Visit note: crop-protection contractor, fruit and vegetable growers

The customer treats small, steep plots that a tractor can't reach. They want a six-rotor spraying drone that also carries a petrol pulse-jet fogger, so that one aircraft does both open rows and dense canopy. We expect to build 100 a year. It is a middle-priced product: they compare prices, but they won't accept a toy.

What they asked for:

- Rated liquid load 25 kg.
- No more than 30.5 kg ready to fly without liquids, with battery and fogger on board.
- It must run on the packs they already own: 51.8 V, 22 Ah, 172 x 200 x 120 mm, 7 kg, one per flight. They plan on 6.8 kW in a loaded hover and want at least 7 minutes in the air.
- Spraying: at least 4 L/min, over a swath of 4 m from about 1.5 m above the crop.
- Fogging: at least 35 L/h. If the engine's flame goes out, fog liquid and petrol must stop within a second.
- Transport: it rides in a van bay 1.35 m square and 0.8 m high, standing on its own feet. Ready to fly, it has to fit a 3 m square pad.
- One person gets it from van to ready without tools.

It works in dust, wet leaves and drifting pesticide, is rinsed with water at the end of the day, and lands on rough ground, sometimes hard. Operators wear gloves. The nozzles and the fogger's liquid jets clog, so they must come out for cleaning in the field with ordinary spanners.

Processes and suppliers are open.

# The design

**What has to be lifted**

Dry mass 30.5 kg and 25 kg of liquid make 55.5 kg. A drone that must also climb and correct gusts wants about twice that in peak thrust, so each of the six rotors should reach roughly 180 N.

The 3 m pad sets the rotor size. With motors on a 925 mm radius, neighbours also stand 925 mm apart. A 34-inch propeller (864 mm) then leaves 61 mm between tips and spans 1,850 + 864 = 2,714 mm. Smaller propellers would fit more easily but need more power for the same lift, and the battery is fixed.

**Folding into the van**

The arms must fold. Swinging them sideways fails: the hinges sit 450 mm from the centre and so 450 mm apart, while each motor is 475 mm from its hinge. Every motor would land on the next hinge. Folding downwards works if the hub stands high enough. With the arm axis at 626 mm, the hanging arm tips clear the ground by about 45 mm. Folded, the aircraft measures about 1.21 x 1.15 x 0.72 m over blade holders, rotor hubs and canopy.

The side arms carry forked spray lances, whose prongs close by 34° to pass between the legs. The front arms would swing their nozzles into the fogger, so their hinges stop at 76° where the others stop at 98°.

**A hinge that thrust closes**

The pivot lies 29 mm below the tube's axis, so lift presses the two end faces together. At an estimated peak of 211 N per rotor, the moment is 211 N x 0.483 m = 102 N m. Taken at the centre of the faces, 29 mm above the pivot, that is 3.5 kN, or 35 N/mm² in the 8 mm pivot bolt in double shear. The latch therefore carries the arm's weight and landing shocks, not the thrust. It is a hollow cone, screwed down by hand in four turns over two half cones. A toggle latch would be quicker but needs setting as it wears. Hinge halves are milled from 7075-T6. Disc springs steady a hanging arm but won't hold a raised one; the operator's hand does that until the latch is down.

**Arms and hub**

The outer arm is bought carbon tube, 40 x 1.5 mm. The inner arm changes from a flat-sided root to that round, so it has to be formed. Moulded carbon would be lighter, but needs hand lay-up for 600 arms a year. I choose investment-cast A356 with a 1.8 mm wall. Where the taper ends, 575 mm from the rotor, stress is 211 x 575 / 1,974 mm³ = 61 N/mm². The casting's fatigue limit, with the notches at its screw and pin holes, has still to be set against that. The roots are screwed between two routed 3 mm phenolic plates, 46 mm apart. Phenolic is cheap and routs well, but it is far less stiff than carbon laminate.

**Rotor drive**

Each rotor is a direct-drive outrunner rated at 4 N m and 4,400 rpm, with 8.5 N m at peak. That is 4 x 461 rad/s = 1.84 kW at the shaft. Hover with about 53 kg needs 87 N per rotor, an ideal 670 W over the disc and about 1.2 kW from the battery at 55% overall efficiency. Hover torque depends on the speed at which the propeller makes its 87 N, which a thrust stand must show. Two 6901 bearings carry the shaft, and a circlip below the lower one takes the thrust.

The folding blades are moulded in PA6-GF30. A blade of about 70 g, centred 0.2 m out, pulls some 3.0 kN at 4,400 rpm. Its 8 mm shoulder screw is held both in the hub and in a plate above, so the pull is shared by two shear planes. The moulded eye and neck aren't yet shown to bear it: fatigue and creep of moist PA6 must be worked out before a spin test.

**Tank and battery between the legs**

The tank hangs from four collars on the legs, and the battery sits in a drained pocket in its top, near the centre of the aircraft. The legs limit the width. Inside, about 0.1 m² by 0.165 m, with neck and sump added and the pocket taken off, gives about 18 L. Another 7 L would need some 70 mm more height. Upwards, that puts the battery's top at 600 mm, through the shell's floor at 592 mm. Downwards, it drives the pump into the fogger. I keep 18 L here and report it; for 25 L, hub and legs must rise by those 70 mm with the tank, and the front hinges must stop at about 66°, or the raised nozzles would hit the fogger.

The tank is rotationally moulded HDPE, which suits 100 a year and makes pockets and tunnels in one piece. The rated load of 245 N, surging to 100 mm ahead of centre, puts 149 N on each front hanger. The battery adds 16 N; whether the tank bears both in a hard landing is still to be calculated.

**Fogger across the skids**

The fogger is 988 mm long. Lengthwise it would overhang the 500 mm skids by 244 mm at each end. Across the front, two bands hold it directly above the skids, which stand 688 mm apart. Its hot tube is 304 stainless inside a jacket and a slotted shield. The tube is fixed at the engine end and slides at the outlet. The jets move about 5 mm with heat, so they pass through 18 mm holes.

Two 0.8 mm jets pass 2 x 0.503 mm² x 17.3 m/s x 0.65 = 41 L/h at 1.5 bar. A pressure switch feels the engine's pulses; 0.2 s after they stop, the control board shuts fog valve and petrol solenoid. Some 0.3 m of hose beyond the fog valve holds about 6 mL, which could run onto the hot tube. An anti-drip valve on the end of the jets' feed pipe holds it back: it opens at 0.2 bar, so the pump must give 1.7 bar for 1.5 at the jets.

**Current, signals and liquid**

Six drives at 22 A draw 132 A in the planned 6.8 kW hover; at my estimate of 7.3 kW it is 141 A. All motors at 4 kW draw about 463 A for a few seconds, so the battery plug is a 250 A anti-spark type with a 500 A peak. Its 25 mm² leads go to a distribution board between the plates. Six sleeved leads run inside the arms and across the open hinges, whose edges are bevelled there.

A 5 L/min pump feeds eight 0.59 L/min nozzles through 8 mm hose outside the arms, with slack at the hinges. Petrol hoses stay in the open air, outside the control box.

**Making and assembling 100 a year**

Most highly loaded metal pieces are milled; brackets and fogger discs are laser-cut; lance and skid fittings are sintered in PA12; covers are vacuum formed. Only blades, tip covers, caps and the arms' root seals justify injection or press moulds.

Inner arms go on the lower plate first, then shell, board and legs. The tank slides in from the front, followed by battery, side arms, skids, fogger and the other arms. The upper plate closes the hub once the arm leads are plugged in. In service, the strainer unscrews, and compression nuts free the fog jets.

**Check against the brief**

- Load 25 kg: missed in volume, with about 18 L. Peak thrust is 2.2 times the weight with 25 kg aboard if each rotor reaches 211 N, but 1.9 times at 4 kW and 55% efficiency; to be tested.
- Dry mass 30.5 kg: missed. The estimate is 34.9 kg; the cast arms are part of the price of simpler manufacture. 4.4 kg must come off, and about 0.3 kg more for the taller tank and legs. Carbon arms of the same wall save only some 0.6 kg for all their hand lay-up; a weight list has to find the other 4.1, first among the milled rotor parts.
- Customer's pack: met in size, with 3 mm round it in the pocket. Its connector and its peak current are to be checked.
- Hover at 6.8 kW: missed. At 53 kg I expect 7.3 kW, with 25 kg aboard 8.8 kW. At the planned 55.5 kg, blades and motors must reach 4.33 / 6.8 = 64% overall efficiency on the thrust stand.
- Seven minutes: missed with 25 kg aboard. 80% of 1,140 Wh at 7.3 kW gives 7.5 minutes, at 8.8 kW only 6.2; the required 6.8 kW would give 8.0.
- Spray 4 L/min: to be tested. The nozzles pass 4.7 at 3 bar, if pump and hoses keep up that pressure.
- Swath 4 m: to be tested under rotor wash.
- Fog 35 L/h: met for the liquid by calculation, 41 at 1.5 bar. Whether the engine has the heat to turn that much into fog isn't shown; its heat balance comes first, then a trial.
- Flame-out within 1 s: to be tested. The board shuts both valves after 0.2 s and the anti-drip valve holds back the fog hose, but liquid left in the lines beyond them, with some 4.5 mL in feed pipe and jets, may still dribble and burn on the hot tube. If it does, the shut-off must move to the jets themselves.
- Van bay and pad: met as modelled, 1.21 x 1.15 x 0.72 m and 2.71 m. With the hub raised and the front arms stopped at 66°, 1.21 x 1.21 x 0.79 m. That height is to be checked once the larger tank is drawn: 10 mm must hold the sliding tray and any error in the 70 mm.
- No tools, gloved hands: latches and holders work by hand; gloves to be tested. One person can't safely lift out 34.9 kg, as 25 kg is the usual limit; a ramp and a 3 mm sliding tray under the skids come with the aircraft, as wheels would lift the raised hub into the bay's roof. The pull on the ramp is to be tested.
- Field cleaning with spanners: met for nozzles and jets. The jets take a half-inch spanner and their nuts a 14 mm one.
- Dust, wet leaves, pesticide and rinsing: to be tested. The motor windings are open and the bearings are listed without seals; coated windings and sealed bearings must be specified first.
- Hard landings and rough ground: to be tested, especially the phenolic skids. The fogger's box clears level ground by only about 50 mm, so the customer must say how rough the plots are.
- Middle price: not costed; quotes for 100 a year are needed before release.

There is no stop button for the rotors on the aircraft; the remote control's kill switch and the battery plug stop them. The plug sits among the rotors, so the flight controller is set to stop them too if the radio link fails on the ground.

The model below has neither the 25 L tank with its taller hub and legs nor the savings in weight and hover power. Ramp and sliding tray aren't drawn yet either. At the same lean, legs 70 mm taller would meet the hub 27 mm further in, so their lean has to be worked out with the tank. Tank, weight, hover power and the missing quotes hold up the release.

design.py (build123d, millimetres) builds the pieces and their assembly, and ends with product, the parts list, where each made piece names the folder of its shop programs. Its other words: bodies: what moves as one, the first standing still; joins: how the copies of a body hold; joints: a tree, each at 0 in the pose drawn; stops: copies that meet at the end of a range; cables: drawn only; order: each copy with the way it comes from, and how far; show: about six seconds of the product at work; yearly: how many are made in a year; spec: the ratings, loads, sizes and flows of such a product; drives: what moves each axis; tools: tool points with their payload; balances: it walks, flies, swims or balances. Part 1 of 5:

FILE: design.py
"""Six-rotor spray drone with a pulse-jet fogger, arms and blades folded. The nose points to -y."""

import functools
import math

from build123d import *
from build123d.topology import SkipClean


# ---- Hub. Heights in the hub count from the arms' axis.
ARM_Z = 626
ARMS = range(6)  # arm 1 points along +x; arms 5 and 6 are the front pair
ARM_PITCH = 60
PLATE_T = 3
PLATE_TIP, PLATE_TIP_W = 170, 36
UPPER_WAIST, LOWER_WAIST, WAIST_W = 146, 160, 26
DECK_SLOT = (52, 22, 64)  # cable slots beside the flight controller: offset, width, length
LEAD_WAYS = ((120, 270, 36), (92, 335, 16))  # through lower plate and shell, for the battery plug and the grommet: radius, angle, diameter
PLUG_SCREW, CAMERA_LEAD = 24, (28, -12, 4)  # the camera's lead leaves by the nose: x, z, diameter
ROOT_W, ROOT_H, ROOT_R = 54, 46, 6
ROOT_START, TAPER_START, TAPER_END = 92, 200, 350
ROOT_WALL, CORE_DRAFT, SIDE_DRAFT = 1.8, 0.6, 1
INSERT_X, INSERT_W, INSERT_T, INSERT_WINDOW = (98, 168), 41, 6.35, (60, 23, 4)
ROOT_SCREW_X, ROOT_SCREW_Y = (104, 133, 162), 16
SEAL_X, SEAL_LIP, SEAL_WALL, SEAL_GRIP = (172, 186), 2.5, 2.5, 0.5
BOARD_D, BOARD_T, BOARD_HOLES, STANDOFF_H = 150, 2, 24, 10  # distribution board
BATTERY_STUDS, STUD_PINS, BATTERY_LEAD = ((-13, -8), (13, -8)), (6, 2.54, 1.5), 11  # M8 studs; their pins: rows, pitch, hole; silicone leads of 25 mm2
VOLTS, HOVER_AMPS, RATED_AMPS = 51.8, 22, 40  # for each rotor: hovering with a full tank, and at rated torque and full speed
OUTLETS = {"Pump": (335, 1.2), "Converter": (30, 1.4), "Power module": (210, 0.3)}  # angle on the board, amperes
STAND_W, STAND_H, STAND_D, STAND_WALL = 38, 22, 20, 2  # lifts the compass off the power leads

# ---- Covers
COVER_WALL, COVER_DRAFT = 2, 3
COVER_PLAN = [(0, -188), (36, -172), (58, -176.6), (134, -132.8), (169, -54), (182, -42), (182, 42), (164, 70), (134, 132.8), (58, 176.6), (34, 194), (0, 200)]  # right half, at the seam
SEAM_Z, SHELL_RIM, SHELL_FLOOR, LAP_GAP = -2, 8, -34, 0.8
DOME_R, DOME_TOP, STEP_SLOPE = 460, 72, 0.65
STEPS = [  # the canopy's ribs: height over the dome, how far back its crown lies, then the crease in plan
    (7, 0, [(92, -215), (98, -141), (108, -76), (148, 6), (126, 68), (114, 144), (108, 215)]),
    (14, 0, [(62, -215), (66, -150), (72, -84), (84, -38), (110, 24), (92, 104), (74, 166), (62, 215)]),
    (18, 16, [(5, -215), (6, -110), (10, 8), (16, 105), (20, 215)]),
]
RIM_SCREWS, RIM_SCREW_Z, RIM_PILOT = (0, 3, 7, 10), 3, 2.3  # the sides of the plan that carry one
RIM_BLOCK = (10, 9, 6)
ANTENNA_SIDE, ANTENNA_Z, ANTENNA_HOLE = 7, -14, 6.5
CAMERA_Y, CAMERA_TILT, CAMERA_RISE = -198, 15, 22
BRACKET_T, BRACKET_W, BRACKET_R, BRACKET_BACK, BRACKET_UP = 1.9, 40, 2, -150, 30
BRACKET_HOLES = (12, -166)

# ---- Arm hinge. x runs outward from the split plane.
HINGE_R = 450
FOLD_FRONT, FOLD_SIDE, FOLD_FULL = 76, 89, 98
TUBE_D, TUBE_WALL = 40, 1.5
HINGE_L, HINGE_AF, HINGE_FLAT, HINGE_WAY, HINGE_SEAT = 58, 48, 20, 34, 18
SEAT_PLAY, LEAD_IN, PIN_HOLE = 0.05, 0.5, 3.1
WAY_BEVEL, WAY_DROP = 0.8, 1.5  # where the leads bend over the open hinge; the inner half's bevel lies low, clear of the stud boss
PIVOT_X, PIVOT_Z, PIVOT_D = -8, -29, 8
FORK_W, FORK_GAP, FORK_ROOF, FORK_R, TONGUE_W, TONGUE_END, KNUCKLE_R, HEEL = 40, 24, -19, 2.5, 23, 22, 8.5, 9
LUG = [(-30, 0), (-30, -28), (-20, -44), (-15, -44), (0, -35), (0, 0)]
BUSH_D, BUSH_L, DISC_SPRING, SPRING_SEAT = 10, 10, (15, 8.2), (15.2, 11)  # seat: diameter, its floor from the middle
EAR_X, EAR_Y, EAR_W, EAR_H, BLEND_R = 50, 27, 8, 14, 5
SLIT_W, SLIT_L, PIN_X = 1.2, 26, 30
CONE_R, CONE_H, CONE_ANGLE, STUD_BOSS = 10, 4.5, 30, 12
CUP_D, CUP_H, CUP_RIM, NECK_D, NECK_H = 24, 7, 25, 14, 3
DRIVE_SQUARE, DRIVE_R, DRIVE_H = 9.5, 2.5, 2  # the lever's seat on the cup
LEVER_L, LEVER_T, LEVER_W, LEVER_EYE = 30, 4.5, 6, 10
LATCH_LIFT, LATCH_OFF, LATCH_PITCH = 4, 11, 1
LEVER_TURN = (225, 325, 100, 235, 190, 330)

# ---- Rotor unit. Origin where the rotor's axis meets the tube's.
MOTOR_S = 475
MOUNT_L, MOUNT_D, MOUNT_TOP, MOUNT_FLANGE, MOUNT_WEB = 96, 46, 24, 4, 28
LIP_Z, LIP_Y, LIP_SCREW_X, LIP_SCREW_Z = -34, (-4.5, 4, 5.5, 9.5), (-30, 0, 30), -29
MOUNT_WINDOW = (24, 5.5, 20)  # offset, width, length
TUBE_END, LEAD_X, LEAD_D, LEAD_BORE, MOUNT_PINS = 38, -30, 16, 13, (-8, 8)
UNIT_W, UNIT_SCREW = 62, 26.5
ESC_X, ESC_TOP, ESC_WALL, ESC_CORNER, LID_T = (-88, 48), 41, 2.5, 5, 3
LID_SCREW, LID_THREAD = (-83, 26), 7
HOOD_X, HOOD_W, HOOD_TOP = -56, 44, 57
PHASE_D, BULLET_D, BULLET_Z = 6, 4, (31.5, 39.5)  # three bushed holes under the base's vents, and the bullet sockets below them
BASE_Z, BASE_D, BASE_T = 44, 96, 6.5
VENT_PITCH, VENT_R, VENT_W = 14, (33, 41), 6.5
TOWER_D, TOWER_STEP, TOWER_BORE, TOWER_TOP = 34, 40, 21, 75
BEARING_ID, BEARING_OD, BEARING_W, BEARING_RING, BEARING_LOW = 12, 24, 6, 15.8, 48  # 6901
PRESS, BEARING_SEAT = 0.03, 23.99  # M7
RING_PRESS, STATOR_PRESS, STATOR_SEAT = 0.07, 0.05, 67  # twice IT7; the stator's seat ends under the upper bearing
STATOR_D, STATOR_Z, SLOTS, POLES = 92, (55, 71), 36, 42
RING_D, RING_BORE, RING_Z = 102, 98, (54, 77)
BELL_SPIGOT, BELL_RIM, BELL_ROOF, BELL_TOP, BELL_FLAT = 71.5, 79, 78, 85, 44
SHAFT_HEAD, SHAFT_END, GROOVE_D, GROOVE_W = (16, 3), 45, 11.5, 1.1  # DIN 471 groove
HUB_T, HUB_D, HUB_ARM, HUB_BLOCK, HUB_GAP = 6, 42, 22, 18, 12
HUB_BAR, SHOULDER_SEAT = 13, 4  # each blade bolt's shoulder is let into the hub
HUB_SCREW, HUB_BORE = (14, 7), 12
CAP_PLATE, CAP_BAR = (108, 36, 4), (56, 14, 2.5)
BLADE_PIVOT, BLADE_STOW, ROOT_HALF, BLADE_ROOT_T, WASHER_T = 36, 93, 15, 9.7, 1.6
BLADE_SHANK, BLADE_EDGE, BLADE_PITCH = 18, 1, 279  # 34 x 11 inch
BLADE_ROWS = [  # from the pivot: half chord, rise of the back, thickness
    (12, 14, 3.8, 3.9), (45, 18.5, 4.2, 3.9), (80, 26, 4.3, 4), (115, 29, 4, 4.2), (160, 27, 3.4, 4.2), (220, 23.5, 2.6, 4), (280, 20, 2, 3.6), (340, 16, 1.5, 3), (375, 12.5, 1.1, 2.5), (396, 8, 0.8, 2)]
ROOT_SKIN, ROOT_RIM, ROOT_BOSS, BLADE_RIB = 3, 3, 14, 2.4  # the root is cored from below, and four ribs run from it along the neck
TIP_L, TIP_WALL, TIP_RIBS, TIP_RIB_D, TIP_SCREW_X = 18, 2, 12, 54, 43
LED_BOARD_D, LED_BOARD_T, LED_LEAD = 35.4, 1.6, 8.3
HOLDER_S, HOLDER_T = (164, 172, 180, 186, 190, 182), 20
HOLDER_PLAN = [(44, -58), (52, -10), (52, 130)]  # right half: across, up
HOLDER_MOUTH = [(15, 0), (15, -14), (24, -22), (24, -60)]  # wide enough to slide over the hinge
HOLDER_SLOT, HOLDER_RELIEF, HOLDER_GRIP = (88, 25), 20.5, 37  # firm EVA of 45 Shore C, squeezed by the tube

# ---- Lance. Heights count from the arm tube's axis.
LANCE_ARMS = (0, 3, 4, 5)
LANCE_D, LANCE_WALL, LANCE_Z, SLEEVE_D, PRINT_PLAY = 18, 1.5, (-44, -190), 23, 0.2
SOCKET_BASE, SOCKET_END, SOCKET_SCREW, SOCKET_THREAD = (48, 20, 8), -85, 18, 9
HEAD_TOP, HEAD_T = -172, 18
PRONG_PIVOT, PRONG_REACH, PRONG_DROP, PRONG_T, PRONG_W, PRONG_FOLD = (10, -206), 68, 37, 8, 12, 34
PRONG_EYE, PRONG_PLAY, NOZZLE_L, NOZZLE_STEM = (-7, 5), 0.3, 52, 17

# ---- Landing gear. Places on a leg count along it from the skid.
GEAR_D, GEAR_WALL, LEG_WALL, BOLT_HOLE = 25, 2, 1.5, 4.2
SKID_X, SKID_Z, SKID_L = 344, 18, 500
LEG_Y, LEG_LEAN, LEG_START, LEG_STOP, LEG_THREAD = 70, 21, 15, 22, 8
SOCKET_W, SOCKET_L, SOCKET_HEEL, SOCKET_SCREWS, SOCKET_PIN = 33, 60, -30, ((6, -22), 10), 44
TEE_D, TEE_L, TEE_NECK, TEE_H, TEE_BOLTS = 36, 44, 33, 42, (15, 31)
SLEEVE_Y, SLEEVE_BORE = (96, 246), 24.4
CLAMP_AT, CLAMP_L, CLAMP_W, CLAMP_SCREW, CLAMP_PLAY, TAB_T = 360, 34, 34, 5, 0.2, 6
RAIL = (160, 19.05, 4.76)
BRACE_AT, BRACE_START, BRACE_SOCKET = 234, 20, 48
BRACE_COLLAR, BRACE_EAR, BRACE_EAR_W = (-24, 28), (24, 18), 14  # the ear's screw: outward, along the leg

# ---- Tanks. A row is a level of the core that the wall is rounded over: z, half width, front, rear, corner.
TANK_WALL, TANK_ROUND, TANK_BLEND, NECK_BLEND = 3, 12, 6, 2
TANK_BODY = [(274, 144, -172, 150, 50), (300, 162, -190, 168, 60), (422, 136, -146, 140, 34)]
TANK_BELT = [(300, 190, -96, 96, 18), (326, 189, -95, 95, 18)]
TANK_SUMP = [(246, 36, -40, 32, 14), (284, 100, -66, 58, 26)]
TANK_NECK = [(-176, 55, -48, 110, 20), (-100, 54, -50, 112, 24), (-46, 48, -48, 48, 26)]  # along the filler's axis
TANK_WELL, WELL_ROUND = [(406, 83, -94, 100, 3), (450, 84.5, -95.5, 101.5, 3)], 6  # the battery's pocket
TANK_DRAIN = [(392, 12, 30, 220, 3), (450, 14, 28, 220, 3)]  # lets rain out of the pocket
LEDGE_Z, BELT_Z, WELL_Z, TANK_FLOOR, SUMP_Z = 338, 288, 400, 262, 234
FILLER, FILLER_TILT, FILLER_D, FILLER_Z = (0, -283, 470), 30, 108, -6
CAP_D, CAP_H, CAP_WALL, CAP_LOBES = 122, 24, 3, 12
FILLER_THREAD, FILLER_RING, FILLER_PITCH, FUEL_RING, FUEL_PITCH = 112, 22, 3, 14, 2  # the threaded necks are welded on
OUTLET_Y, OUTLET_D, OUTLET_Z = -4, 44, 226
HANGER_X, TUNNEL_D, HANGER_PILLAR, HANGER_WASHER = 182, (14, 15.5), 10, (20, 6.4, 2)  # the tank floats round the pillars
INSERT_D, INSERT_L, POCKET_L = 5.6, 8, 10  # heat-set inserts M4
TRAY, TRAY_T, TRAY_SCREWS, TRAY_PAD, TRAY_WINDOW = (96, 200), 1.9, (38, 76), 3, (60, 150, 10)
BATTERY, BATTERY_Y, STRAP = (172, 200, 120), 3, (25, 1.5)
PUMP_AT, PUMP_SCREWS = (20, -128), (30, 24)
METER_AT, VALVE_AT, SPRAY_AT, SOLENOID_AT, LINE_SCREW = (-84, -98), (-116, -30), (116, -104), (118, 24), 16
FUEL_AT, FUEL_SIZE, FUEL_CLIPS, FUEL_NECK = (14.5, 18, 352), (150, 88, 152), (40, 108), (36, 22)
CLIP_REACH, CLIP_T, CLIP_W = 36, 2, 20  # two leaves of 1 mm
FUEL_LINE, FUEL_UNION, FUEL_DOME, BREATHER_D, PICK_UP = 6, (12, 10, 14), (42, 25, 21), 5, (16, 20)  # union: thread, above, below; dome: from the end, radius, height

# ---- Fogger. x runs along it, toward the engine.
FOG_Y, FOG_Z = -183, 108
SHIELD_D, SHIELD_X, SHIELD_T = 85, 354, 0.46
SHIELD_SLOT, SHIELD_PITCH, SHIELD_COUNT, SHIELD_FIELDS = (4, 20), 12, 8, ((-324, 32), (204, 11))  # fields: first row, rows
JACKET_D, SPIDER_T = 73, 1.52
HOT_GROWTH = 5  # how far the hot resonator carries the jets toward the outlet
PIPE_D, CHAMBER_D, HOT_WALL = 34.925, 63.5, 1.2
CONE_X, CONE_LAND, CHAMBER_END, MIXER_D, FLANGE_X = (122, 182), 15, 324, 28.575, 372  # the mixing neck keeps the flame off head and band
PIPE_END, ELBOW_D, ELBOW_R, ELBOW_TURN = -362, 41.275, 48, 30  # the resonator blows into the elbow and so draws air through the jacket
NOSE_L, NOSE_D, NOSE_T = 20, 50, 0.91
FLANGE, FLANGE_SCREWS, PORT_D = (56, 34, 4.76), (20, 10), 24
HEAD_L, HEAD_W, HEAD_Z, HEAD_WALL, HEAD_FLOOR, COVER_T = 70, 132, (-20, 17), 10, 4, 6.35
HEAD_THREAD, PLUG_THREAD, SPARK_X = 8.7, (10, 1), -10  # the spark plug stands where both carburettors' streams meet
FLANGE_GASKET, SEAL_CORD, SEAL_GROOVE, SEAL_LINE = 0.8, 2, (2.7, 1.5), 2.5  # the cover's O-ring is squeezed by a quarter
CARB_Y, CARB_PORT, CARB_SCREW = 42, 16, 19
JET_X, JET_BOSS, JET_END, FEED_D, FEED_Y, FEED_END = (-284, -238), (12, 14, 28), 59, 6.35, 86, -126
DRIP_GRIP, DRIP_L = 12, 26  # the anti-drip valve's length over the feed pipe's end, and beyond it
JET_PLAY, JET_THREAD, JET_TIP, JET_HEX, JET_SOCKET, JET_SOCKET_D = 0.1, (8, 1), 17, (12.7, 44, 50), 6, 6.5
JET_PASSAGE, JET_ORIFICE, JET_RELIEF = (4.5, 21.5), 0.8, (0.7, 2)  # each thread's relief: depth, width
UNION_THREAD, UNION_NUT, OLIVE_SEAT = (12, 1), (14, 52, 64), (8.6, 2.5)  # a compression nut for 1/4 inch tube: across flats, from, to; its cone: mouth, depth
BAND_T, BAND_W, BAND_GAP, BAND_EAR, BAND_R, BAND_BOLT = 1.21, 20, 5, 64, 1.5, 57
LINER_T, POST_W, POST_T, FOOT = 2, 30, 4.76, (28.575, 1.6, 36)  # the foot's tube: diameter, wall, length
BOX_GAP, BOX_END, BOX_W, BOX_Z, BOX_SEAM, BOX_WALL = 10, 546, 138, (-56, 50), 518, 2.4
BOX_SCREWS, BOX_PORTS, BOX_HOSE, BOX_SWITCH = (40, 11), (501, (10, -19, -40)), (470, -42), (477, -48)
BOX_SPARK, BOX_BLANK, SWITCH_TURN = (479, 3, 6), (481, -22, 10), 47  # in the roof: x, y, diameter
BOX_LEADS, BOX_VENT, BOX_VENTS = (498, 34, 16), (3, 12), [(x, z) for x in (502, 507) for z in (-45, -29)]  # in the rear wall; the air pump breathes through the vents
FOG_BOARD, FOG_BOARD_T, FOG_BOARD_AT = (70, 40), 1.6, (0, 8)
FOG_SOCKETS = {"SUPPLY": (-21, 15), "SWITCH": (-11, 15), "BUTTONS": (0, 15), "FLAME": (10, 15), "AIR": (-20, -15), "SPARK": (-10, -15), "FUEL": (0, -15), "FOG": (10, -15), "SPRAY": (20, -15)}

# ---- Threads: pitch, clearance hole
METRIC = {3: (0.5, 3.4), 4: (0.7, 4.5), 5: (0.8, 5.5), 6: (1, 6.6), 8: (1.25, 9), 10: (1, 11)}
CUT, BOTH = Mode.SUBTRACT, (1, -1)


def sin(a):
    return math.sin(math.radians(a))


def cos(a):
    return math.cos(math.radians(a))


def tan(a):
    return math.tan(math.radians(a))


# ---- Sizes that follow from these
DECK_Z = ROOT_H / 2 + PLATE_T
LEG_TOP = (ARM_Z - DECK_Z - SKID_Z) / cos(LEG_LEAN)
LEG_TOP_X = SKID_X - LEG_TOP * sin(LEG_LEAN)
FOLDS = (FOLD_SIDE, FOLD_FULL, FOLD_FULL, FOLD_SIDE, FOLD_FRONT, FOLD_FRONT)
BLADE_Z = BELL_TOP + HUB_BAR + WASHER_T + BLADE_ROOT_T / 2
HUB_STOP = BLADE_PIVOT - ROOT_HALF / cos(BLADE_STOW - 90) - HUB_BLOCK / 2 * tan(BLADE_STOW - 90)
HEAD_X = FLANGE_X + FLANGE[2] + FLANGE_GASKET
BOX_X = (HEAD_X + HEAD_L + BOX_GAP, BOX_END)
SPIDER_X = SHIELD_X - 1 - SPIDER_T
TRAY_Z = WELL_Z + TRAY_PAD


# ---- Features. These work on the part that is being built.
def rod(d, start, end, mode=Mode.ADD):
    way = Vector(end) - Vector(start)
    add(Solid.make_cylinder(d / 2, way.length, Plane(start, z_dir=way)), mode=mode)


def bore(d, start, end):
    rod(d, start, end, CUT)


def countersink(d, size, mouth, way):
    """Bevels the mouth of a bore at 45 degrees."""
    add(Solid.make_cone(d / 2 + size, d / 2 - size, 2 * size, Plane(mouth, z_dir=way)), mode=CUT)


def block(xs, ys, zs, mode=Mode.ADD):
    add(Solid.make_box(*(abs(b - a) for a, b in (xs, ys, zs)), Plane((min(xs), min(ys), min(zs)))), mode=mode)


def tapped(m, mouth, way, depth):
    """A blind thread, drilled three pitches deeper."""
    pitch = METRIC[m][0]
    bore(m, mouth, Vector(mouth) + Vector(way) * depth)
    bore(m - pitch, mouth, Vector(mouth) + Vector(way) * (depth + 3 * pitch))


def span(size):
    return (-size / 2, size / 2)


def grid(x, y):
    return [(a * x, b * y) for a in BOTH for b in BOTH]


def both_halves(points):
    return points + [(-x, y) for x, y in points[::-1]]


def polygon(points, plane=Plane.XY, radius=0):
    with BuildSketch(mode=Mode.PRIVATE) as sketch:
        Polygon(*points, align=None)
        if radius:
            fillet(sketch.vertices(), radius)
    face = sketch.face()
    return plane * (face if face.normal_at().Z > 0 else -face)


def pad(length, width, radius, at=(0, 0, 0), plane=Plane.XY):
    """A rounded rectangle; with a radius of half its width, a slot."""
    with BuildSketch(mode=Mode.PRIVATE) as sketch:
        if 2 * radius >= min(length, width):
            SlotOverall(max(length, width), min(length, width), rotation=90 * (width > length))
        else:
            RectangleRounded(length, width, radius)
    return Pos(*at) * (plane * sketch.face())


def raise_(face, way, mode=Mode.ADD):
    extrude(face, amount=Vector(way).length, dir=Vector(way).normalized(), mode=mode)


def turned(profile, mode=Mode.ADD):
    """Revolves (radius, z) about z."""
    revolve(polygon(profile, Plane.XZ), Axis.Z, mode=mode)


def ring(outside, inside, z0, z1):
    with BuildPart() as part:
        rod(outside, (0, 0, z0), (0, 0, z1))
        bore(inside, (0, 0, z0), (0, 0, z1))
    return part.part


def inset(points, by):
    """A counter-clockwise outline, moved inward."""
    out = []
    for a, b, c in zip(points[-1:] + points, points, points[1:] + points[:1]):
        m, n = (Vector(p[1] - q[1], q[0] - p[0]).normalized() for p, q in ((a, b), (b, c)))
        v = Vector(b) + (m + n) * (by / (1 + m.dot(n)))
        out.append((v.X, v.Y))
    return out


def polar(r, angle, across=0):
    return (r * cos(angle) - across * sin(angle), r * sin(angle) + across * cos(angle))


def toward(at, way):
    """Places a screw or nut: its bearing face at a point, its head toward a direction."""
    return Plane(at, z_dir=way).location


# ======== Hub
def root_screws(rows=ROOT_SCREW_X):
    return [(x, s * ROOT_SCREW_Y) for x in rows for s in BOTH]


UPPER_HOLES = [polar(x, i * ARM_PITCH, y) for i in ARMS for x, y in root_screws()]
LOWER_HOLES = [polar(x, i * ARM_PITCH, y) for i in ARMS for x, y in root_screws(ROOT_SCREW_X[::2])]
LEAD_HOLES = [(*polar(r, angle), d) for r, angle, d in LEAD_WAYS]
SOCKET_HOLES = [(a * (LEG_TOP_X + x), b * LEG_Y + s * SOCKET_SCREWS[1]) for a, b in grid(1, 1) for x in SOCKET_SCREWS[0] for s in BOTH]


def plate_outline(waist):
    corners = [polar(r, i * ARM_PITCH + turn, s * w) for i in ARMS for r, turn, w in ((PLATE_TIP, 0, PLATE_TIP_W), (waist, ARM_PITCH / 2, WAIST_W)) for s in (-1, 1)]
    return polygon(corners, radius=6)


def deck_slots():
    return [pad(*DECK_SLOT[1:], 8, (s * DECK_SLOT[0], 0, 0)) for s in BOTH]


def make_upper_plate():
    with BuildPart() as plate:
        extrude(plate_outline(UPPER_WAIST), amount=PLATE_T)
        for slot in deck_slots():
            raise_(slot, (0, 0, PLATE_T), CUT)
        with Locations(*UPPER_HOLES):
            Hole(METRIC[4][1] / 2)
    return plate.part


def make_lower_plate():
    with BuildPart() as plate:
        extrude(plate_outline(LOWER_WAIST), amount=PLATE_T)
        with Locations(*LOWER_HOLES, *SOCKET_HOLES):
            Hole(METRIC[4][1] / 2)
        with Locations(*grid(BOARD_HOLES, BOARD_HOLES)):
            Hole(METRIC[3][1] / 2)
        for x, y, d in LEAD_HOLES:
            bore(d, (x, y, 0), (x, y, PLATE_T))
    return plate.part


def arm_section(x, blend, wall=0.0):
    """The inner arm's outline at x, from the root's drafted rectangle (blend 0) to the tube's circle (blend 1)."""
    w, h, r, tube = ROOT_W / 2 - wall, ROOT_H / 2 - wall, ROOT_R - wall, TUBE_D / 2 - wall
    centre = Vector(0, w - (h - r) * tan(SIDE_DRAFT) - r / cos(SIDE_DRAFT), h - r)
    corner = [centre + Vector(0, cos(a), sin(a)) * r for a in (SIDE_DRAFT, 45, 90)]
    square = [Vector(0, w, 0), (Vector(0, w, 0) + corner[0]) / 2, *corner, Vector(0, 0, h)]
    quarter = [p * (1 - blend) + Vector(0, cos(a), sin(a)) * tube * blend for p, a in zip(square, (0, 10, 20, 45, 70, 90))]
    half = quarter + [Vector(0, -p.Y, p.Z) for p in quarter[-2::-1]]
    points = [p + Vector(x, 0, 0) for p in half + [-p for p in half[1:]]]
    triples = [points[k : k + 3] for k in range(0, 20, 2)]
    return Wire([Edge.make_line(a, c) if (b - a).cross(c - a).length < 1e-6 else Edge.make_three_point_arc(a, b, c) for a, b, c in triples])


ARM_END = HINGE_R - HINGE_SEAT
TAPER = [(TAPER_START + (TAPER_END - TAPER_START) * k / 5, blend) for k, blend in enumerate((0, 0.13, 0.37, 0.65, 0.88, 1))]


@functools.cache
def inner_arm_body(wall=0.0, past=0):
    """The arm as a solid; less a wall and past both ends, its core."""
    with BuildPart() as body:
        raise_(Face(arm_section(ROOT_START - past, 0, wall)), (TAPER_START - ROOT_START + past, 0, 0))
        add(Solid.make_loft([arm_section(x, blend, wall) for x, blend in TAPER]))
        raise_(Face(arm_section(TAPER_END, 1, wall)), (ARM_END - TAPER_END + past, 0, 0))
    return body.part


def make_inner_arm():
    with BuildPart() as arm:
        add(inner_arm_body())
        add(inner_arm_body(ROOT_WALL, 1), mode=CUT)
        for way, rows in ((1, ROOT_SCREW_X), (-1, ROOT_SCREW_X[::2])):
            for x, y in root_screws(rows):
                bore(METRIC[4][1], (x, y, 0), (x, y, way * ROOT_H))
        bore(PIN_HOLE, (HINGE_R - PIN_X, 0, 0), (HINGE_R - PIN_X, 0, TUBE_D))
    return arm.part


def make_root_insert(drilled=True):
    """A nut plate; one lies inside the arm's roof and one on its floor."""
    middle = (sum(INSERT_X) / 2, 0, 0)
    with BuildPart() as insert:
        extrude(pad(INSERT_X[1] - INSERT_X[0], INSERT_W, 3, middle), amount=INSERT_T)
        raise_(pad(*INSERT_WINDOW, middle), (0, 0, INSERT_T), CUT)
        if drilled:
            with Locations(*root_screws()):
                Hole(2)
    return insert.part


def make_receiver_stand():
    with BuildPart() as stand:
        for z in (0, STAND_H - STAND_WALL):
            extrude(pad(STAND_W, STAND_W, 6, (0, 0, z)), amount=STAND_WALL)
        rod(STAND_D, (0, 0, 0), (0, 0, STAND_H))
        Hole(STAND_D / 2 - STAND_WALL)
    return stand.part


def seal_face(grow, x):
    return pad(ROOT_W + 2 * grow, ROOT_H + 2 * grow, ROOT_R + grow, (x, 0, 0), Plane.YZ)


def make_root_seal():
    x0, x1 = SEAL_X
    with BuildPart() as seal:
        raise_(seal_face(SEAL_WALL, x0), (x1 - x0, 0, 0))
        for x in (x0, x1 - SEAL_LIP):
            raise_(seal_face(2 * SEAL_WALL, x), (SEAL_LIP, 0, 0))
        raise_(seal_face(-SEAL_GRIP, x0), (x1 - x0, 0, 0), CUT)  # stretched over the arm
    return seal.part


def stud_pins(at):
    rows, pitch, _ = STUD_PINS
    return [tuple(Vector(at) + place.position)[:2] for place in GridLocations(pitch, pitch, rows, rows).local_locations]


def make_distribution_board():
    with BuildPart() as board:
        rod(BOARD_D, (0, 0, 0), (0, 0, BOARD_T))
        with Locations(*grid(BOARD_HOLES, BOARD_HOLES)):
            Hole(1.6)
        with Locations(*[pin for at in BATTERY_STUDS for pin in stud_pins(at)]):
            Hole(STUD_PINS[2] / 2)
    return board.part


# ======== Covers
PLAN = COVER_PLAN + [(-x, y) for x, y in COVER_PLAN[-2:0:-1]]
SHELL_IN = COVER_WALL + LAP_GAP
NOTCH_W, NOTCH_H = ROOT_W + 2 * SEAL_WALL, ROOT_H / 2 + SEAL_WALL
NOTCH_D, NOTCH_R = 63, 190  # the canopy's notches are cut by a disc
NOTCH_CENTRES = [polar(NOTCH_R, i * ARM_PITCH) for i in ARMS]


def plan_at(z, by):
    return polygon(inset(PLAN, by), Plane.XY.offset(z)).outer_wire()


def side_place(side, z, by=0.0, hand=1):
    """The middle of one side of the covers' plan, and the way out from it."""
    a, b = (Vector(hand * x, y, z) for x, y in COVER_PLAN[side : side + 2])
    out = Vector(b.Y - a.Y, a.X - b.X, 0).normalized() * hand
    return (a + b) / 2 - out * by, out


RIM_PLACES = [side_place(side, RIM_SCREW_Z, 0, hand) for side in RIM_SCREWS for hand in BOTH]
ANTENNA_PLACES = [side_place(ANTENNA_SIDE, ANTENNA_Z, SHELL_IN + (SHELL_RIM - ANTENNA_Z) * tan(COVER_DRAFT) - 0.2, hand) for hand in BOTH]


def dome(top, back=0):
    return Solid.make_sphere(DOME_R + top - DOME_TOP, Plane((0, back, DOME_TOP - DOME_R), x_dir=(0, 0, -1), z_dir=(0, 1, 0)))


def canopy_body(wall=0.0, bottom=SEAM_Z):
    """The canopy as a solid, less a wall: a dome with stepped ribs, inside drafted facets."""
    top = DOME_TOP + 30
    facets = Solid.make_loft([plan_at(z, wall + (z - SEAM_Z) * tan(COVER_DRAFT)) for z in (bottom, top)], ruled=True)
    with BuildPart() as half:
        add(facets & dome(DOME_TOP - wall))
        for rise, back, crease in STEPS:
            height = lambda x, y: DOME_TOP - DOME_R + math.sqrt((DOME_R + rise) ** 2 - x * x - y * y)
            foot = [(x + (height(x, y) - bottom) * STEP_SLOPE - wall * math.hypot(1, STEP_SLOPE), y) for x, y in crease]
            rib = Solid.extrude(polygon([*foot, (-20, foot[-1][1]), (-20, foot[0][1])], Plane.XY.offset(bottom)), (-(top - bottom) * STEP_SLOPE, 0, top - bottom))
            add(rib & facets & dome(DOME_TOP + rise - wall, back))
        split(bisect_by=Plane.YZ)
        mirror(about=Plane.YZ)
    return half.part


def notch_faces(z):
    """Where the shell's wall is cut away for the arms' seals."""
    return [Rot(0, 0, i * ARM_PITCH) * pad(20, NOTCH_W, 5, (SEAL_X[0] + 4.5, 0, z)) for i in ARMS]


def make_canopy():
    with BuildPart() as canopy:
        add(canopy_body())
        add(canopy_body(COVER_WALL, SEAM_Z - 1), mode=CUT)
        for x, y in NOTCH_CENTRES:
            bore(NOTCH_D, (x, y, SEAM_Z), (x, y, NOTCH_H))
        for at, out in RIM_PLACES:
            bore(METRIC[3][1], at + out, at - out * 4)
    return canopy.part


def shell_body(wall=0.0, top=SHELL_RIM):
    with BuildPart() as body:
        add(Solid.make_loft([plan_at(z, SHELL_IN + wall + (SHELL_RIM - z) * tan(COVER_DRAFT)) for z in (SHELL_FLOOR + wall, top)], ruled=True))
        fillet(body.edges().group_by(Axis.Z)[0], 2 * COVER_WALL - wall)
    return body.part


SHELL_LEG_HOLE = (56, SOCKET_W + 4, 5, LEG_TOP_X - 4.5)  # length, width, corner, centre
BRACKET_SCREWS = [(s * BRACKET_HOLES[0], BRACKET_HOLES[1]) for s in BOTH]
PLUG_SCREWS = [(s * PLUG_SCREW, LEAD_HOLES[0][1]) for s in BOTH]
SHELL_HOLES = grid(BOARD_HOLES, BOARD_HOLES) + BRACKET_SCREWS + PLUG_SCREWS
NOSE_HOLE = (Vector(CAMERA_LEAD[0], COVER_PLAN[1][1] - 4, CAMERA_LEAD[1]), 12)  # mouth, depth


def leg_openings():
    return [pad(*SHELL_LEG_HOLE[:3], (x, y, SHELL_FLOOR)) for x, y in grid(SHELL_LEG_HOLE[3], LEG_Y)]


def make_lower_shell():
    with BuildPart() as shell:
        add(shell_body())
        add(shell_body(COVER_WALL, SHELL_RIM + 1), mode=CUT)
        for notch in notch_faces(-NOTCH_H):
            raise_(notch, (0, 0, ROOT_H), CUT)
        for opening in leg_openings():
            raise_(opening, (0, 0, COVER_WALL + 1), CUT)
        for x, y, d in [*LEAD_HOLES, *((x, y, METRIC[3][1]) for x, y in SHELL_HOLES)]:
            bore(d, (x, y, SHELL_FLOOR), (x, y, SHELL_FLOOR + COVER_WALL))
        for at, out in RIM_PLACES:
            bore(RIM_PILOT, at, at - out * 8)
        for at, out in ANTENNA_PLACES:
            bore(ANTENNA_HOLE, at + out, at - out * 4)
        bore(CAMERA_LEAD[2], NOSE_HOLE[0], NOSE_HOLE[0] + Vector(0, NOSE_HOLE[1], 0))
    return shell.part


def make_rim_block():
    """Glued to the shell's sloping wall, to take a rim screw: z runs inward and y up."""
    width, high, deep = RIM_BLOCK
    lean = high / 2 * tan(COVER_DRAFT)
    with BuildPart() as rim:
        extrude(polygon([(-high / 2, lean), (high / 2, -lean), (high / 2, deep), (-high / 2, deep)], Plane.YZ), amount=width / 2, both=True)
        Hole(RIM_PILOT / 2)
    return rim.part


def make_camera_bracket():
    """Origin on top of its flat leg, where the bend starts."""
    with BuildPart() as bracket:
        block(span(BRACKET_W), (0, BRACKET_BACK - CAMERA_Y), (-BRACKET_T, 0))
        revolve(polygon([(-BRACKET_W / 2, 0), (BRACKET_W / 2, 0), (BRACKET_W / 2, -BRACKET_T), (-BRACKET_W / 2, -BRACKET_T)], Plane.XZ), Axis((0, 0, BRACKET_R), (-1, 0, 0)), BRACKET_BEND)
        with Locations(BRACKET_UPRIGHT):
            block(span(BRACKET_W), (-BRACKET_UP, 0), (-BRACKET_T, 0))
            for s in BOTH:
                bore(METRIC[3][1], (s * BRACKET_HOLES[0], -CAMERA_RISE, -BRACKET_T), (s * BRACKET_HOLES[0], -CAMERA_RISE, 0))
        for s in BOTH:
            bore(METRIC[3][1], (s * BRACKET_HOLES[0], BRACKET_HOLES[1] - CAMERA_Y, -BRACKET_T), (s * BRACKET_HOLES[0], BRACKET_HOLES[1] - CAMERA_Y, 0))
    return bracket.part


BRACKET_BEND = 90 - CAMERA_TILT
BRACKET_UPRIGHT = Pos(0, 0, BRACKET_R) * Rot(-BRACKET_BEND, 0, 0) * Pos(0, 0, -BRACKET_R)


# ======== Hinge
HINGE_TOP = HINGE_AF / 2


def hinge_section(keel=0, depth=0):
    """The sleeve's octagon, and a keel of some width blended into its lower facets."""
    a, b = HINGE_AF / 2, HINGE_FLAT / 2
    with BuildSketch(mode=Mode.PRIVATE) as section:
        Polygon((a, -b), (a, b), (b, a), (-b, a), (-a, b), (-a, -b), (-b, -a), (b, -a), align=None)
        if keel:
            Rectangle(keel, depth, align=(Align.CENTER, Align.MAX))
            fillet(section.vertices().filter_by(lambda v: abs(abs(v.X) - keel / 2) < 1e-3 and v.Y > 1 - depth), BLEND_R)
    return Plane.YZ * section.face()


def hinge_sleeve(way):
    """What both halves share: the octagonal sleeve with its clamp ears and half of the latch cone."""
    a, b, tip = HINGE_AF / 2, HINGE_FLAT / 2, EAR_Y + EAR_W / 2
    with BuildPart() as sleeve:
        extrude(polygon([(tip, EAR_H / 2), (-tip, EAR_H / 2), (-tip, tip - a - b), (-a, -b), (a, -b), (tip, tip - a - b)], Plane.YZ.offset(way * EAR_X)), amount=EAR_W / 2, both=True)
        extrude(pad(EAR_W, 2 * tip, 3, (way * EAR_X, 0, 0)), amount=a, both=True, mode=Mode.INTERSECT)
        raise_(hinge_section(), (way * HINGE_L, 0, 0))
        turned([(0, a), (CONE_R, a), (CONE_R - CONE_H * tan(CONE_ANGLE), a + CONE_H), (0, a + CONE_H)])
        block((0, -way * CONE_R), span(2 * CONE_R), (a, a + CONE_H), CUT)
    return sleeve.part


def hinge_bores(way):
    bore(HINGE_WAY, (-way * STUD_BOSS, 0, 0), (way * HINGE_L, 0, 0))
    bore(TUBE_D + SEAT_PLAY, (way * HINGE_SEAT, 0, 0), (way * HINGE_L, 0, 0))
    countersink(TUBE_D, LEAD_IN, (way * HINGE_L, 0, 0), (-way, 0, 0))
    block((way * HINGE_L, way * (HINGE_L - SLIT_L)), span(4 * EAR_Y), span(SLIT_W), CUT)
    for s in BOTH:
        bore(METRIC[3][1], (way * EAR_X, s * EAR_Y, 0), (way * EAR_X, s * EAR_Y, EAR_H / 2))
        bore(3, (way * EAR_X, s * EAR_Y, 0), (way * EAR_X, s * EAR_Y, -EAR_H))
    bore(3, (way * PIN_X, 0, 0), (way * PIN_X, 0, HINGE_TOP))


def fork_slot(grow=0.0):
    return pad(FORK_GAP + 2 * grow, HINGE_AF + 2 * grow, FORK_R + grow, (0, 0, FORK_ROOF - HINGE_AF / 2), Plane.YZ)


def make_inner_hinge():
    with BuildPart() as hinge:
        extrude(polygon(LUG, Plane.XZ), amount=HINGE_AF, both=True)
        raise_(hinge_section(FORK_W, HINGE_AF), (-HINGE_L, 0, 0), Mode.INTERSECT)
        add(hinge_sleeve(-1))
        rod(STUD_BOSS, (0, 0, HINGE_FLAT / 2), (0, 0, HINGE_TOP + CONE_H))
        raise_(fork_slot(), (PIVOT_X - HEEL, 0, 0), CUT)  # its floor stops the folded arm
        loft([fork_slot(LEAD_IN), Pos(-2 * LEAD_IN, 0, 0) * fork_slot(-LEAD_IN)], ruled=True, mode=CUT)  # ramps that press the disc springs in
        countersink(HINGE_WAY - 2 * WAY_DROP, WAY_BEVEL, (0, 0, -WAY_DROP), (-1, 0, 0))
        hinge_bores(-1)
        bore(6, (0, 0, 0), (0, 0, HINGE_TOP + CONE_H))
        bore(PIVOT_D, (PIVOT_X, -FORK_W, PIVOT_Z), (PIVOT_X, FORK_W, PIVOT_Z))
    return hinge.part


def outer_hinge(fold):
    """Its heel meets the fork's floor at the given fold."""
    def heel(t):
        return (PIVOT_X - HEEL * cos(fold) + t * sin(fold), PIVOT_Z - HEEL * sin(fold) - t * cos(fold))

    with BuildPart() as hinge:
        add(hinge_sleeve(1))
        roof, toe = PIVOT_Z + KNUCKLE_R, (PIVOT_X - KNUCKLE_R * cos(fold - 8), PIVOT_Z - KNUCKLE_R * sin(fold - 8))
        extrude(polygon([(PIVOT_X, roof), toe, heel(4), heel(13), (TONGUE_END, -27), (TONGUE_END, roof)], Plane.XZ), amount=TONGUE_W / 2, both=True)
        raise_(hinge_section(TONGUE_W, 27), (TONGUE_END, 0, 0))
        rod(2 * KNUCKLE_R, (PIVOT_X, -TONGUE_W / 2, PIVOT_Z), (PIVOT_X, TONGUE_W / 2, PIVOT_Z))
        hinge_bores(1)
        bore(STUD_BOSS + 0.6, (0, 0, 0), (0, 0, HINGE_TOP + CONE_H))
        countersink(HINGE_WAY, WAY_BEVEL, (0, 0, 0), (1, 0, 0))
        bore(BUSH_D, (PIVOT_X, -FORK_W, PIVOT_Z), (PIVOT_X, FORK_W, PIVOT_Z))
        for s in BOTH:
            bore(SPRING_SEAT[0], (PIVOT_X, s * SPRING_SEAT[1], PIVOT_Z), (PIVOT_X, s * TONGUE_W / 2, PIVOT_Z))
    return hinge.part


def make_outer_hinge():
    return outer_hinge(FOLD_FULL)


def make_front_hinge():
    """Stops a front arm before its nozzles reach the fogger."""
    return outer_hinge(FOLD_FRONT)


CUP_MOUTH = CONE_R - (CUP_RIM - HINGE_TOP) * tan(CONE_ANGLE)
CUP_DEPTH = CONE_H - (CUP_RIM - HINGE_TOP) + 0.7
CUP_TOP = CUP_H + NECK_H
CUP_OUTSIDE = [(CUP_D / 2, 0), (CUP_D / 2, CUP_H - 2), (CUP_D / 2 - 2, CUP_H), (NECK_D / 2, CUP_H), (NECK_D / 2, CUP_TOP + DRIVE_H)]
CUP_INSIDE = [(CUP_MOUTH, 0), (CUP_MOUTH - CUP_DEPTH * tan(CONE_ANGLE), CUP_DEPTH), (3, CUP_DEPTH)]


def drive_square():
    return pad(DRIVE_SQUARE - 0.1, DRIVE_SQUARE - 0.1, DRIVE_R, (0, 0, CUP_TOP))


def make_latch_cup():
    """Screwed down, its hollow cone draws the two half cones together."""
    with BuildPart() as cup:
        turned([*CUP_INSIDE[::-1], *CUP_OUTSIDE, (3, CUP_TOP + DRIVE_H)])
        block(span(NECK_D), span(NECK_D), (CUP_TOP, CUP_TOP + DRIVE_H), CUT)
        raise_(drive_square(), (0, 0, DRIVE_H))
        bore(6, (0, 0, 0), (0, 0, CUP_TOP + DRIVE_H))
    return cup.part


def make_latch_lever():
    with BuildPart() as lever:
        with BuildSketch() as outline:
            Circle(NECK_D / 2 + 0.5)
            Rectangle(LEVER_L, LEVER_W, align=(Align.MIN, Align.CENTER))
            with Locations((LEVER_L, 0)):
                Circle(LEVER_EYE / 2)
            fillet(outline.vertices().filter_by(lambda v: abs(abs(v.Y) - LEVER_W / 2) < 1e-3), 3.5)
        extrude(amount=LEVER_T)
        raise_(pad(DRIVE_SQUARE, DRIVE_SQUARE, DRIVE_R), (0, 0, DRIVE_H + 0.2), CUT)
        Hole(METRIC[6][1] / 2)
        with Locations((LEVER_L, 0)):
            Hole(LEVER_EYE / 4)
    return lever.part


def tube(d, wall, length):
    return ring(d, d - 2 * wall, 0, length)


def make_outer_tube():
    with BuildPart() as arm:
        rod(TUBE_D, (HINGE_SEAT, 0, 0), (MOTOR_S + TUBE_END, 0, 0))
        bore(TUBE_D - 2 * TUBE_WALL, (0, 0, 0), (MOTOR_S + TUBE_END, 0, 0))
        bore(PIN_HOLE, (PIN_X, 0, 0), (PIN_X, 0, TUBE_D))
        for x in MOUNT_PINS:  # these clock the rotor's axis to the hinge
            bore(PIN_HOLE, (MOTOR_S + x, -TUBE_D, 0), (MOTOR_S + x, TUBE_D, 0))
        bore(LEAD_D, (MOTOR_S + LEAD_X, 0, 0), (MOTOR_S + LEAD_X, 0, TUBE_D))
    return arm.part


def make_blade_holder():
    """Lies in the plane across the tube: x across the arm, y up."""
    with BuildPart() as holder:
        extrude(polygon(both_halves(HOLDER_PLAN), radius=12), amount=HOLDER_T)
        raise_(pad(*HOLDER_SLOT, 4, (0, BLADE_Z, 0)), (0, 0, HOLDER_T), CUT)
        raise_(polygon(both_halves(HOLDER_MOUTH)), (0, 0, HOLDER_T), CUT)
        Hole(HOLDER_GRIP / 2)
        with Locations(*[polar(HOLDER_RELIEF, a) for a in (0, 60, 120, 180)]):
            Hole(4)
    return holder.part


# ======== Rotor unit
UNIT_HOLES = grid(UNIT_SCREW, UNIT_SCREW)


def mount_section(seat=TUBE_D + SEAT_PLAY):
    with BuildSketch(mode=Mode.PRIVATE) as section:
        Circle(MOUNT_D / 2)
        with Locations((0, MOUNT_TOP)):
            Rectangle(UNIT_W, MOUNT_FLANGE, align=(Align.CENTER, Align.MAX))
            Rectangle(MOUNT_WEB, MOUNT_TOP / 2, align=(Align.CENTER, Align.MAX))
        with Locations((LIP_Y[0], LIP_Z)):
            Rectangle(LIP_Y[3] - LIP_Y[0], -LIP_Z / 2, align=Align.MIN)
        fillet(section.vertices().filter_by(lambda v: abs(v.X) > 1 and abs(v.Y) > 1), 0.6)
        Circle(seat / 2, mode=CUT)
    return section.face()


def mount_windows():
    offset_, width, length = MOUNT_WINDOW
    return [pad(width, length, width / 2, (s * offset_, 0, 0), Plane.XZ) for s in BOTH]


def make_motor_mount():
    with BuildPart() as mount:
        extrude(Plane.YZ * mount_section(), amount=MOUNT_L / 2, both=True)
        block(span(MOUNT_L), LIP_Y[1:3], (LIP_Z, 0), CUT)
        for window in mount_windows():
            extrude(window, amount=MOUNT_D, both=True, mode=CUT)
        for s in BOTH:
            tapped(4, (s * SOCKET_SCREW, 0, LIP_Z), (0, 0, 1), SOCKET_THREAD)
        for x in LIP_SCREW_X:
            bore(3, (x, LIP_Y[0], LIP_SCREW_Z), (x, LIP_Y[1], LIP_SCREW_Z))
            bore(METRIC[3][1], (x, LIP_Y[2], LIP_SCREW_Z), (x, LIP_Y[3], LIP_SCREW_Z))
        for x, y in UNIT_HOLES:
            bore(METRIC[4][1], (x, y, MOUNT_TOP - MOUNT_FLANGE), (x, y, MOUNT_TOP))
        bore(LEAD_D, (LEAD_X, 0, 0), (LEAD_X, 0, MOUNT_TOP))
        for x in (*MOUNT_PINS, TIP_SCREW_X):
            bore(3, (x, -MOUNT_D, 0), (x, MOUNT_D, 0))
        countersink(TUBE_D, LEAD_IN, (-MOUNT_L / 2, 0, 0), (1, 0, 0))
    return mount.part


def esc_outline(z, wall=0.0):
    return pad(ESC_X[1] - ESC_X[0] - 2 * wall, UNIT_W - 2 * wall, ESC_CORNER - wall / 2, (sum(ESC_X) / 2, 0, z))


def make_controller_housing():
    with BuildPart() as housing:
        raise_(esc_outline(MOUNT_TOP), (0, 0, ESC_TOP - MOUNT_TOP))
        with BuildSketch(mode=Mode.PRIVATE) as room:
            add(esc_outline(0, ESC_WALL))
            for x, y in UNIT_HOLES:
                with Locations((x, math.copysign(UNIT_SCREW + 2, y))):
                    Rectangle(10, 13, mode=CUT)
            for s in BOTH:
                with Locations((LID_SCREW[0] - 2, s * (LID_SCREW[1] + 2))):
                    Rectangle(12, 12, mode=CUT)
            fillet(room.vertices().filter_by(lambda v: v.X < ESC_X[1] - 8), 3.2)
        raise_(Pos(0, 0, MOUNT_TOP + ESC_WALL) * room.face(), (0, 0, ESC_TOP), CUT)
        for x, y in UNIT_HOLES:
            bore(METRIC[4][1], (x, y, MOUNT_TOP), (x, y, ESC_TOP))
        for s in BOTH:
            tapped(3, (LID_SCREW[0], s * LID_SCREW[1], ESC_TOP), (0, 0, -1), LID_THREAD)
        bore(LEAD_D, (LEAD_X, 0, MOUNT_TOP), (LEAD_X, 0, ESC_TOP))
    return housing.part


PHASE_HOLES = [polar(sum(VENT_R) / 2, 180 + k * VENT_PITCH) for k in (-1, 0, 1)]
LID_HOLES = [*((x, y, METRIC[4][1]) for x, y in UNIT_HOLES), *((LID_SCREW[0], s * LID_SCREW[1], METRIC[3][1]) for s in BOTH), *((x, y, PHASE_D) for x, y in PHASE_HOLES)]


def make_controller_lid():
    hood, middle = HOOD_X - ESC_X[0], (HOOD_X + ESC_X[0]) / 2
    with BuildPart() as lid:
        raise_(esc_outline(ESC_TOP), (0, 0, LID_T))
        raise_(pad(hood, HOOD_W, 4, (middle, 0, ESC_TOP)), (0, 0, HOOD_TOP - ESC_TOP))
        raise_(pad(hood - 4, HOOD_W - 4, 3.5, (middle, 0, ESC_TOP)), (0, 0, HOOD_TOP - ESC_TOP - 2), CUT)  # room for the capacitors
        for x, y, d in LID_HOLES:
            bore(d, (x, y, ESC_TOP), (x, y, BASE_Z))
    return lid.part


BEARING_HIGH = TOWER_TOP - BEARING_W
BASE_OUTSIDE = [(BASE_D / 2 - 2, BASE_Z), (BASE_D / 2, BASE_Z + 2), (BASE_D / 2, BASE_Z + BASE_T), (TOWER_STEP / 2, BASE_Z + BASE_T), (TOWER_STEP / 2, STATOR_Z[0]), ((TOWER_D + STATOR_PRESS) / 2, STATOR_Z[0]), ((TOWER_D + STATOR_PRESS) / 2, STATOR_SEAT),
                (TOWER_D / 2 - 0.05, STATOR_SEAT + 1), (TOWER_D / 2 - 0.05, TOWER_TOP - 0.5), (TOWER_D / 2 - 0.5, TOWER_TOP)]
BASE_UPPER_SEAT = [(BEARING_OD / 2 + 0.4, TOWER_TOP), (BEARING_SEAT / 2, TOWER_TOP - 0.4), (BEARING_SEAT / 2, BEARING_HIGH), (TOWER_BORE / 2, BEARING_HIGH)]
BASE_LOWER_SEAT = [(BEARING_OD / 2 + 0.4, BASE_Z), (BEARING_SEAT / 2, BASE_Z + 0.4), (BEARING_SEAT / 2, BEARING_LOW + BEARING_W), (TOWER_BORE / 2, BEARING_LOW + BEARING_W)]


def vent_faces():
    """Five vents between each two screws."""
    slot = pad(VENT_R[1] - VENT_R[0] + VENT_W, VENT_W, VENT_W / 2, (sum(VENT_R) / 2, 0, BASE_Z))
    return [Rot(0, 0, 90 * q + VENT_PITCH * (k - 2)) * slot for q in range(4) for k in range(5)]


def make_motor_base():
    with BuildPart() as base:
        turned([*BASE_OUTSIDE, *BASE_UPPER_SEAT, *BASE_LOWER_SEAT[::-1]])
        for vent in vent_faces():
            raise_(vent, (0, 0, BASE_T), CUT)
        for x, y in UNIT_HOLES:
            bore(4, (x, y, BASE_Z), (x, y, BASE_Z + BASE_T))
    return base.part

BELL_OUTSIDE = [((RING_BORE + RING_PRESS) / 2 - 0.4, BELL_SPIGOT), ((RING_BORE + RING_PRESS) / 2, BELL_SPIGOT + 0.4), ((RING_BORE + RING_PRESS) / 2, RING_Z[1]), (RING_D / 2, RING_Z[1]), (RING_D / 2, BELL_RIM - 1)]
BELL_CROWN = [(RING_D / 2 - 1, BELL_RIM), (RING_D / 2 - 5, BELL_RIM + 0.5), (BELL_FLAT / 2, BELL_TOP)]
BELL_INSIDE = [(RING_BORE / 2 - 2, BELL_SPIGOT), (RING_BORE / 2 - 2, BELL_ROOF - 2), (RING_BORE / 2 - 6, BELL_ROOF), (BEARING_ID / 2 + 0.4, BELL_ROOF), (BEARING_ID / 2, BELL_ROOF + 0.4), (BEARING_ID / 2, BELL_TOP)]
HUB_HOLES = grid(*HUB_SCREW)


def make_motor_bell():
    with BuildPart() as bell:
        turned([*BELL_OUTSIDE, *BELL_CROWN, *BELL_INSIDE[::-1]])
        for x, y in HUB_HOLES:
            bore(4, (x, y, BELL_ROOF), (x, y, BELL_TOP))
    return bell.part


SHAFT_TOP = BELL_TOP + SHAFT_HEAD[1]
SHAFT_OUTSIDE = [(BEARING_ID / 2 - 0.5, SHAFT_END), (BEARING_ID / 2, SHAFT_END + 0.5), (BEARING_ID / 2, BELL_ROOF), ((BEARING_ID + PRESS) / 2, BELL_ROOF + 0.5), ((BEARING_ID + PRESS) / 2, BELL_TOP), (SHAFT_HEAD[0] / 2, BELL_TOP), (SHAFT_HEAD[0] / 2, SHAFT_TOP)]


def make_motor_shaft():
    with BuildPart() as shaft:
        turned([(0, SHAFT_END), *SHAFT_OUTSIDE, (0, SHAFT_TOP)])
        add(ring(BEARING_OD, GROOVE_D, BEARING_LOW - GROOVE_W, BEARING_LOW), mode=CUT)
    return shaft.part


SPACER = (15.5, 12.1)


def make_rotor_spacer():
    return ring(*SPACER, TOWER_TOP, BELL_ROOF)


HUB_TOP = BELL_TOP + HUB_BAR
CAP_Z = HUB_TOP + HUB_GAP


def make_propeller_hub():
    with BuildPart() as hub:
        with BuildSketch(Plane.XY.offset(BELL_TOP)) as outline:
            SlotCenterToCenter(2 * BLADE_PIVOT, HUB_ARM, rotation=90)
            Circle(HUB_D / 2)
            fillet(outline.vertices().filter_by(lambda v: 1 < abs(v.Y) < HUB_D / 2), 8)
        extrude(amount=HUB_T)
        extrude(pad(HUB_BLOCK, 2 * BLADE_PIVOT + HUB_BLOCK, HUB_BLOCK / 2, (0, 0, BELL_TOP)), amount=HUB_BAR)
        block(span(HUB_BLOCK), span(2 * HUB_STOP), (HUB_TOP, CAP_Z))  # its corners stop the blades
        bore(SHAFT_HEAD[0] + SEAT_PLAY, (0, 0, BELL_TOP), (0, 0, SHAFT_TOP + 1))  # pilot on the shaft's head
        bore(HUB_BORE, (0, 0, BELL_TOP), (0, 0, CAP_Z))
        for x, y in HUB_HOLES:
            bore(METRIC[4][1], (x, y, BELL_TOP), (x, y, HUB_TOP))
        for s in BOTH:
            bore(6, (0, s * BLADE_PIVOT, BELL_TOP), (0, s * BLADE_PIVOT, HUB_TOP))
            bore(PIVOT_D, (0, s * BLADE_PIVOT, HUB_TOP - SHOULDER_SEAT), (0, s * BLADE_PIVOT, HUB_TOP))
    return hub.part


def make_hub_plate():
    """Ties the two bolts' heads together, so that each blade pulls in double shear."""
    with BuildPart() as plate:
        raise_(pad(CAP_PLATE[1], CAP_PLATE[0], CAP_PLATE[1] / 2, (0, 0, CAP_Z)), (0, 0, CAP_PLATE[2]))
        raise_(pad(CAP_BAR[1], CAP_BAR[0], CAP_BAR[1] / 2, (0, 0, CAP_Z + CAP_PLATE[2])), (0, 0, CAP_BAR[2]))
        with Locations(*[(0, s * BLADE_PIVOT, CAP_Z) for s in BOTH]):
            Hole(PIVOT_D / 2, 2 * CAP_PLATE[2])
    return plate.part


def blade_slope(x):
    """Constant pitch, eased in from the flat root."""
    return BLADE_PITCH / (2 * math.pi * (x + BLADE_PIVOT)) * min(1, max(0, (x - BLADE_SHANK) / 90))


def blade_sides(x, half, rise, thick):
    """Back and face of a cambered aerofoil with its nose toward +y and a small land on both edges."""
    shape = [(-1, 0), (-0.6, 0.42), (-0.1, 0.85), (0.35, 1), (0.75, 0.75), (0.93, 0.38), (1, 0)]
    return [[Vector(x, u * half, u * half * blade_slope(x) + way * BLADE_EDGE / 2 + v * crown) for u, v in shape] for way, crown in zip(BOTH, (rise, rise + BLADE_EDGE - thick))]


def blade_section(*row):
    sides = blade_sides(*row)
    return Wire([Edge.make_spline(sides[0]), Edge.make_line(sides[0][-1], sides[1][-1]), Edge.make_spline(sides[1][::-1]), Edge.make_line(sides[1][0], sides[0][0])])


def blade_core():
    """The hollow in the root's underside, round the pivot's boss and its web."""
    with BuildPart(mode=Mode.PRIVATE) as core:
        with BuildSketch(Plane.XY.offset(-BLADE_ROOT_T / 2)):
            Circle(ROOT_HALF - ROOT_RIM)
            Rectangle(BLADE_SHANK - ROOT_RIM, 2 * (ROOT_HALF - ROOT_RIM), align=(Align.MIN, Align.CENTER))
        extrude(amount=BLADE_ROOT_T - ROOT_SKIN, taper=SIDE_DRAFT)
        turned([(0, -BLADE_ROOT_T / 2), (ROOT_BOSS / 2, -BLADE_ROOT_T / 2), (ROOT_BOSS / 2 + 0.2, BLADE_ROOT_T / 2), (0, BLADE_ROOT_T / 2)], CUT)
        extrude(polygon([(s * (BLADE_RIB / 2 + 0.1 * (t - 1)), t * BLADE_ROOT_T / 2) for s, t in ((1, -1), (1, 1), (-1, 1), (-1, -1))], Plane.YZ), amount=BLADE_SHANK, mode=CUT)
    return core.part


def blade_rib(k):
    """Runs under one line of the aerofoil, from the root's full depth into the face."""
    sections, half = [], BLADE_RIB / 2
    for row in BLADE_ROWS[:3:2]:
        back, face = (side[k] for side in blade_sides(*row))
        x, y, top = (back + face) / 2
        low = 0.1 - BLADE_ROOT_T / 2 if x < BLADE_SHANK else face.Z + 0.4
        sections.append(Wire.make_polygon([(x, y - half, top), (x, y + half, top), (x, y + half - 0.2, low), (x, y + 0.2 - half, low)]))
    return Solid.make_loft(sections, ruled=True)


@functools.cache
def make_blade_ccw():
    with BuildPart() as blade:
        with BuildSketch():
            Circle(ROOT_HALF)
            Rectangle(BLADE_SHANK, 2 * ROOT_HALF, align=(Align.MIN, Align.CENTER))
        extrude(amount=BLADE_ROOT_T / 2, both=True, taper=1)
        add(Solid.make_loft([blade_section(*row) for row in BLADE_ROWS]))
        add([blade_rib(k) for k in (1, 2, 3, 4)])
        add(blade_core(), mode=CUT)
        Hole(PIVOT_D / 2 + 0.1)
    return blade.part


def make_blade_cw():
    with BuildPart() as blade:
        mirror(make_blade_ccw(), about=Plane.XZ)
    return blade.part


TIP_SPIGOT = MOUNT_L / 2 - TUBE_END
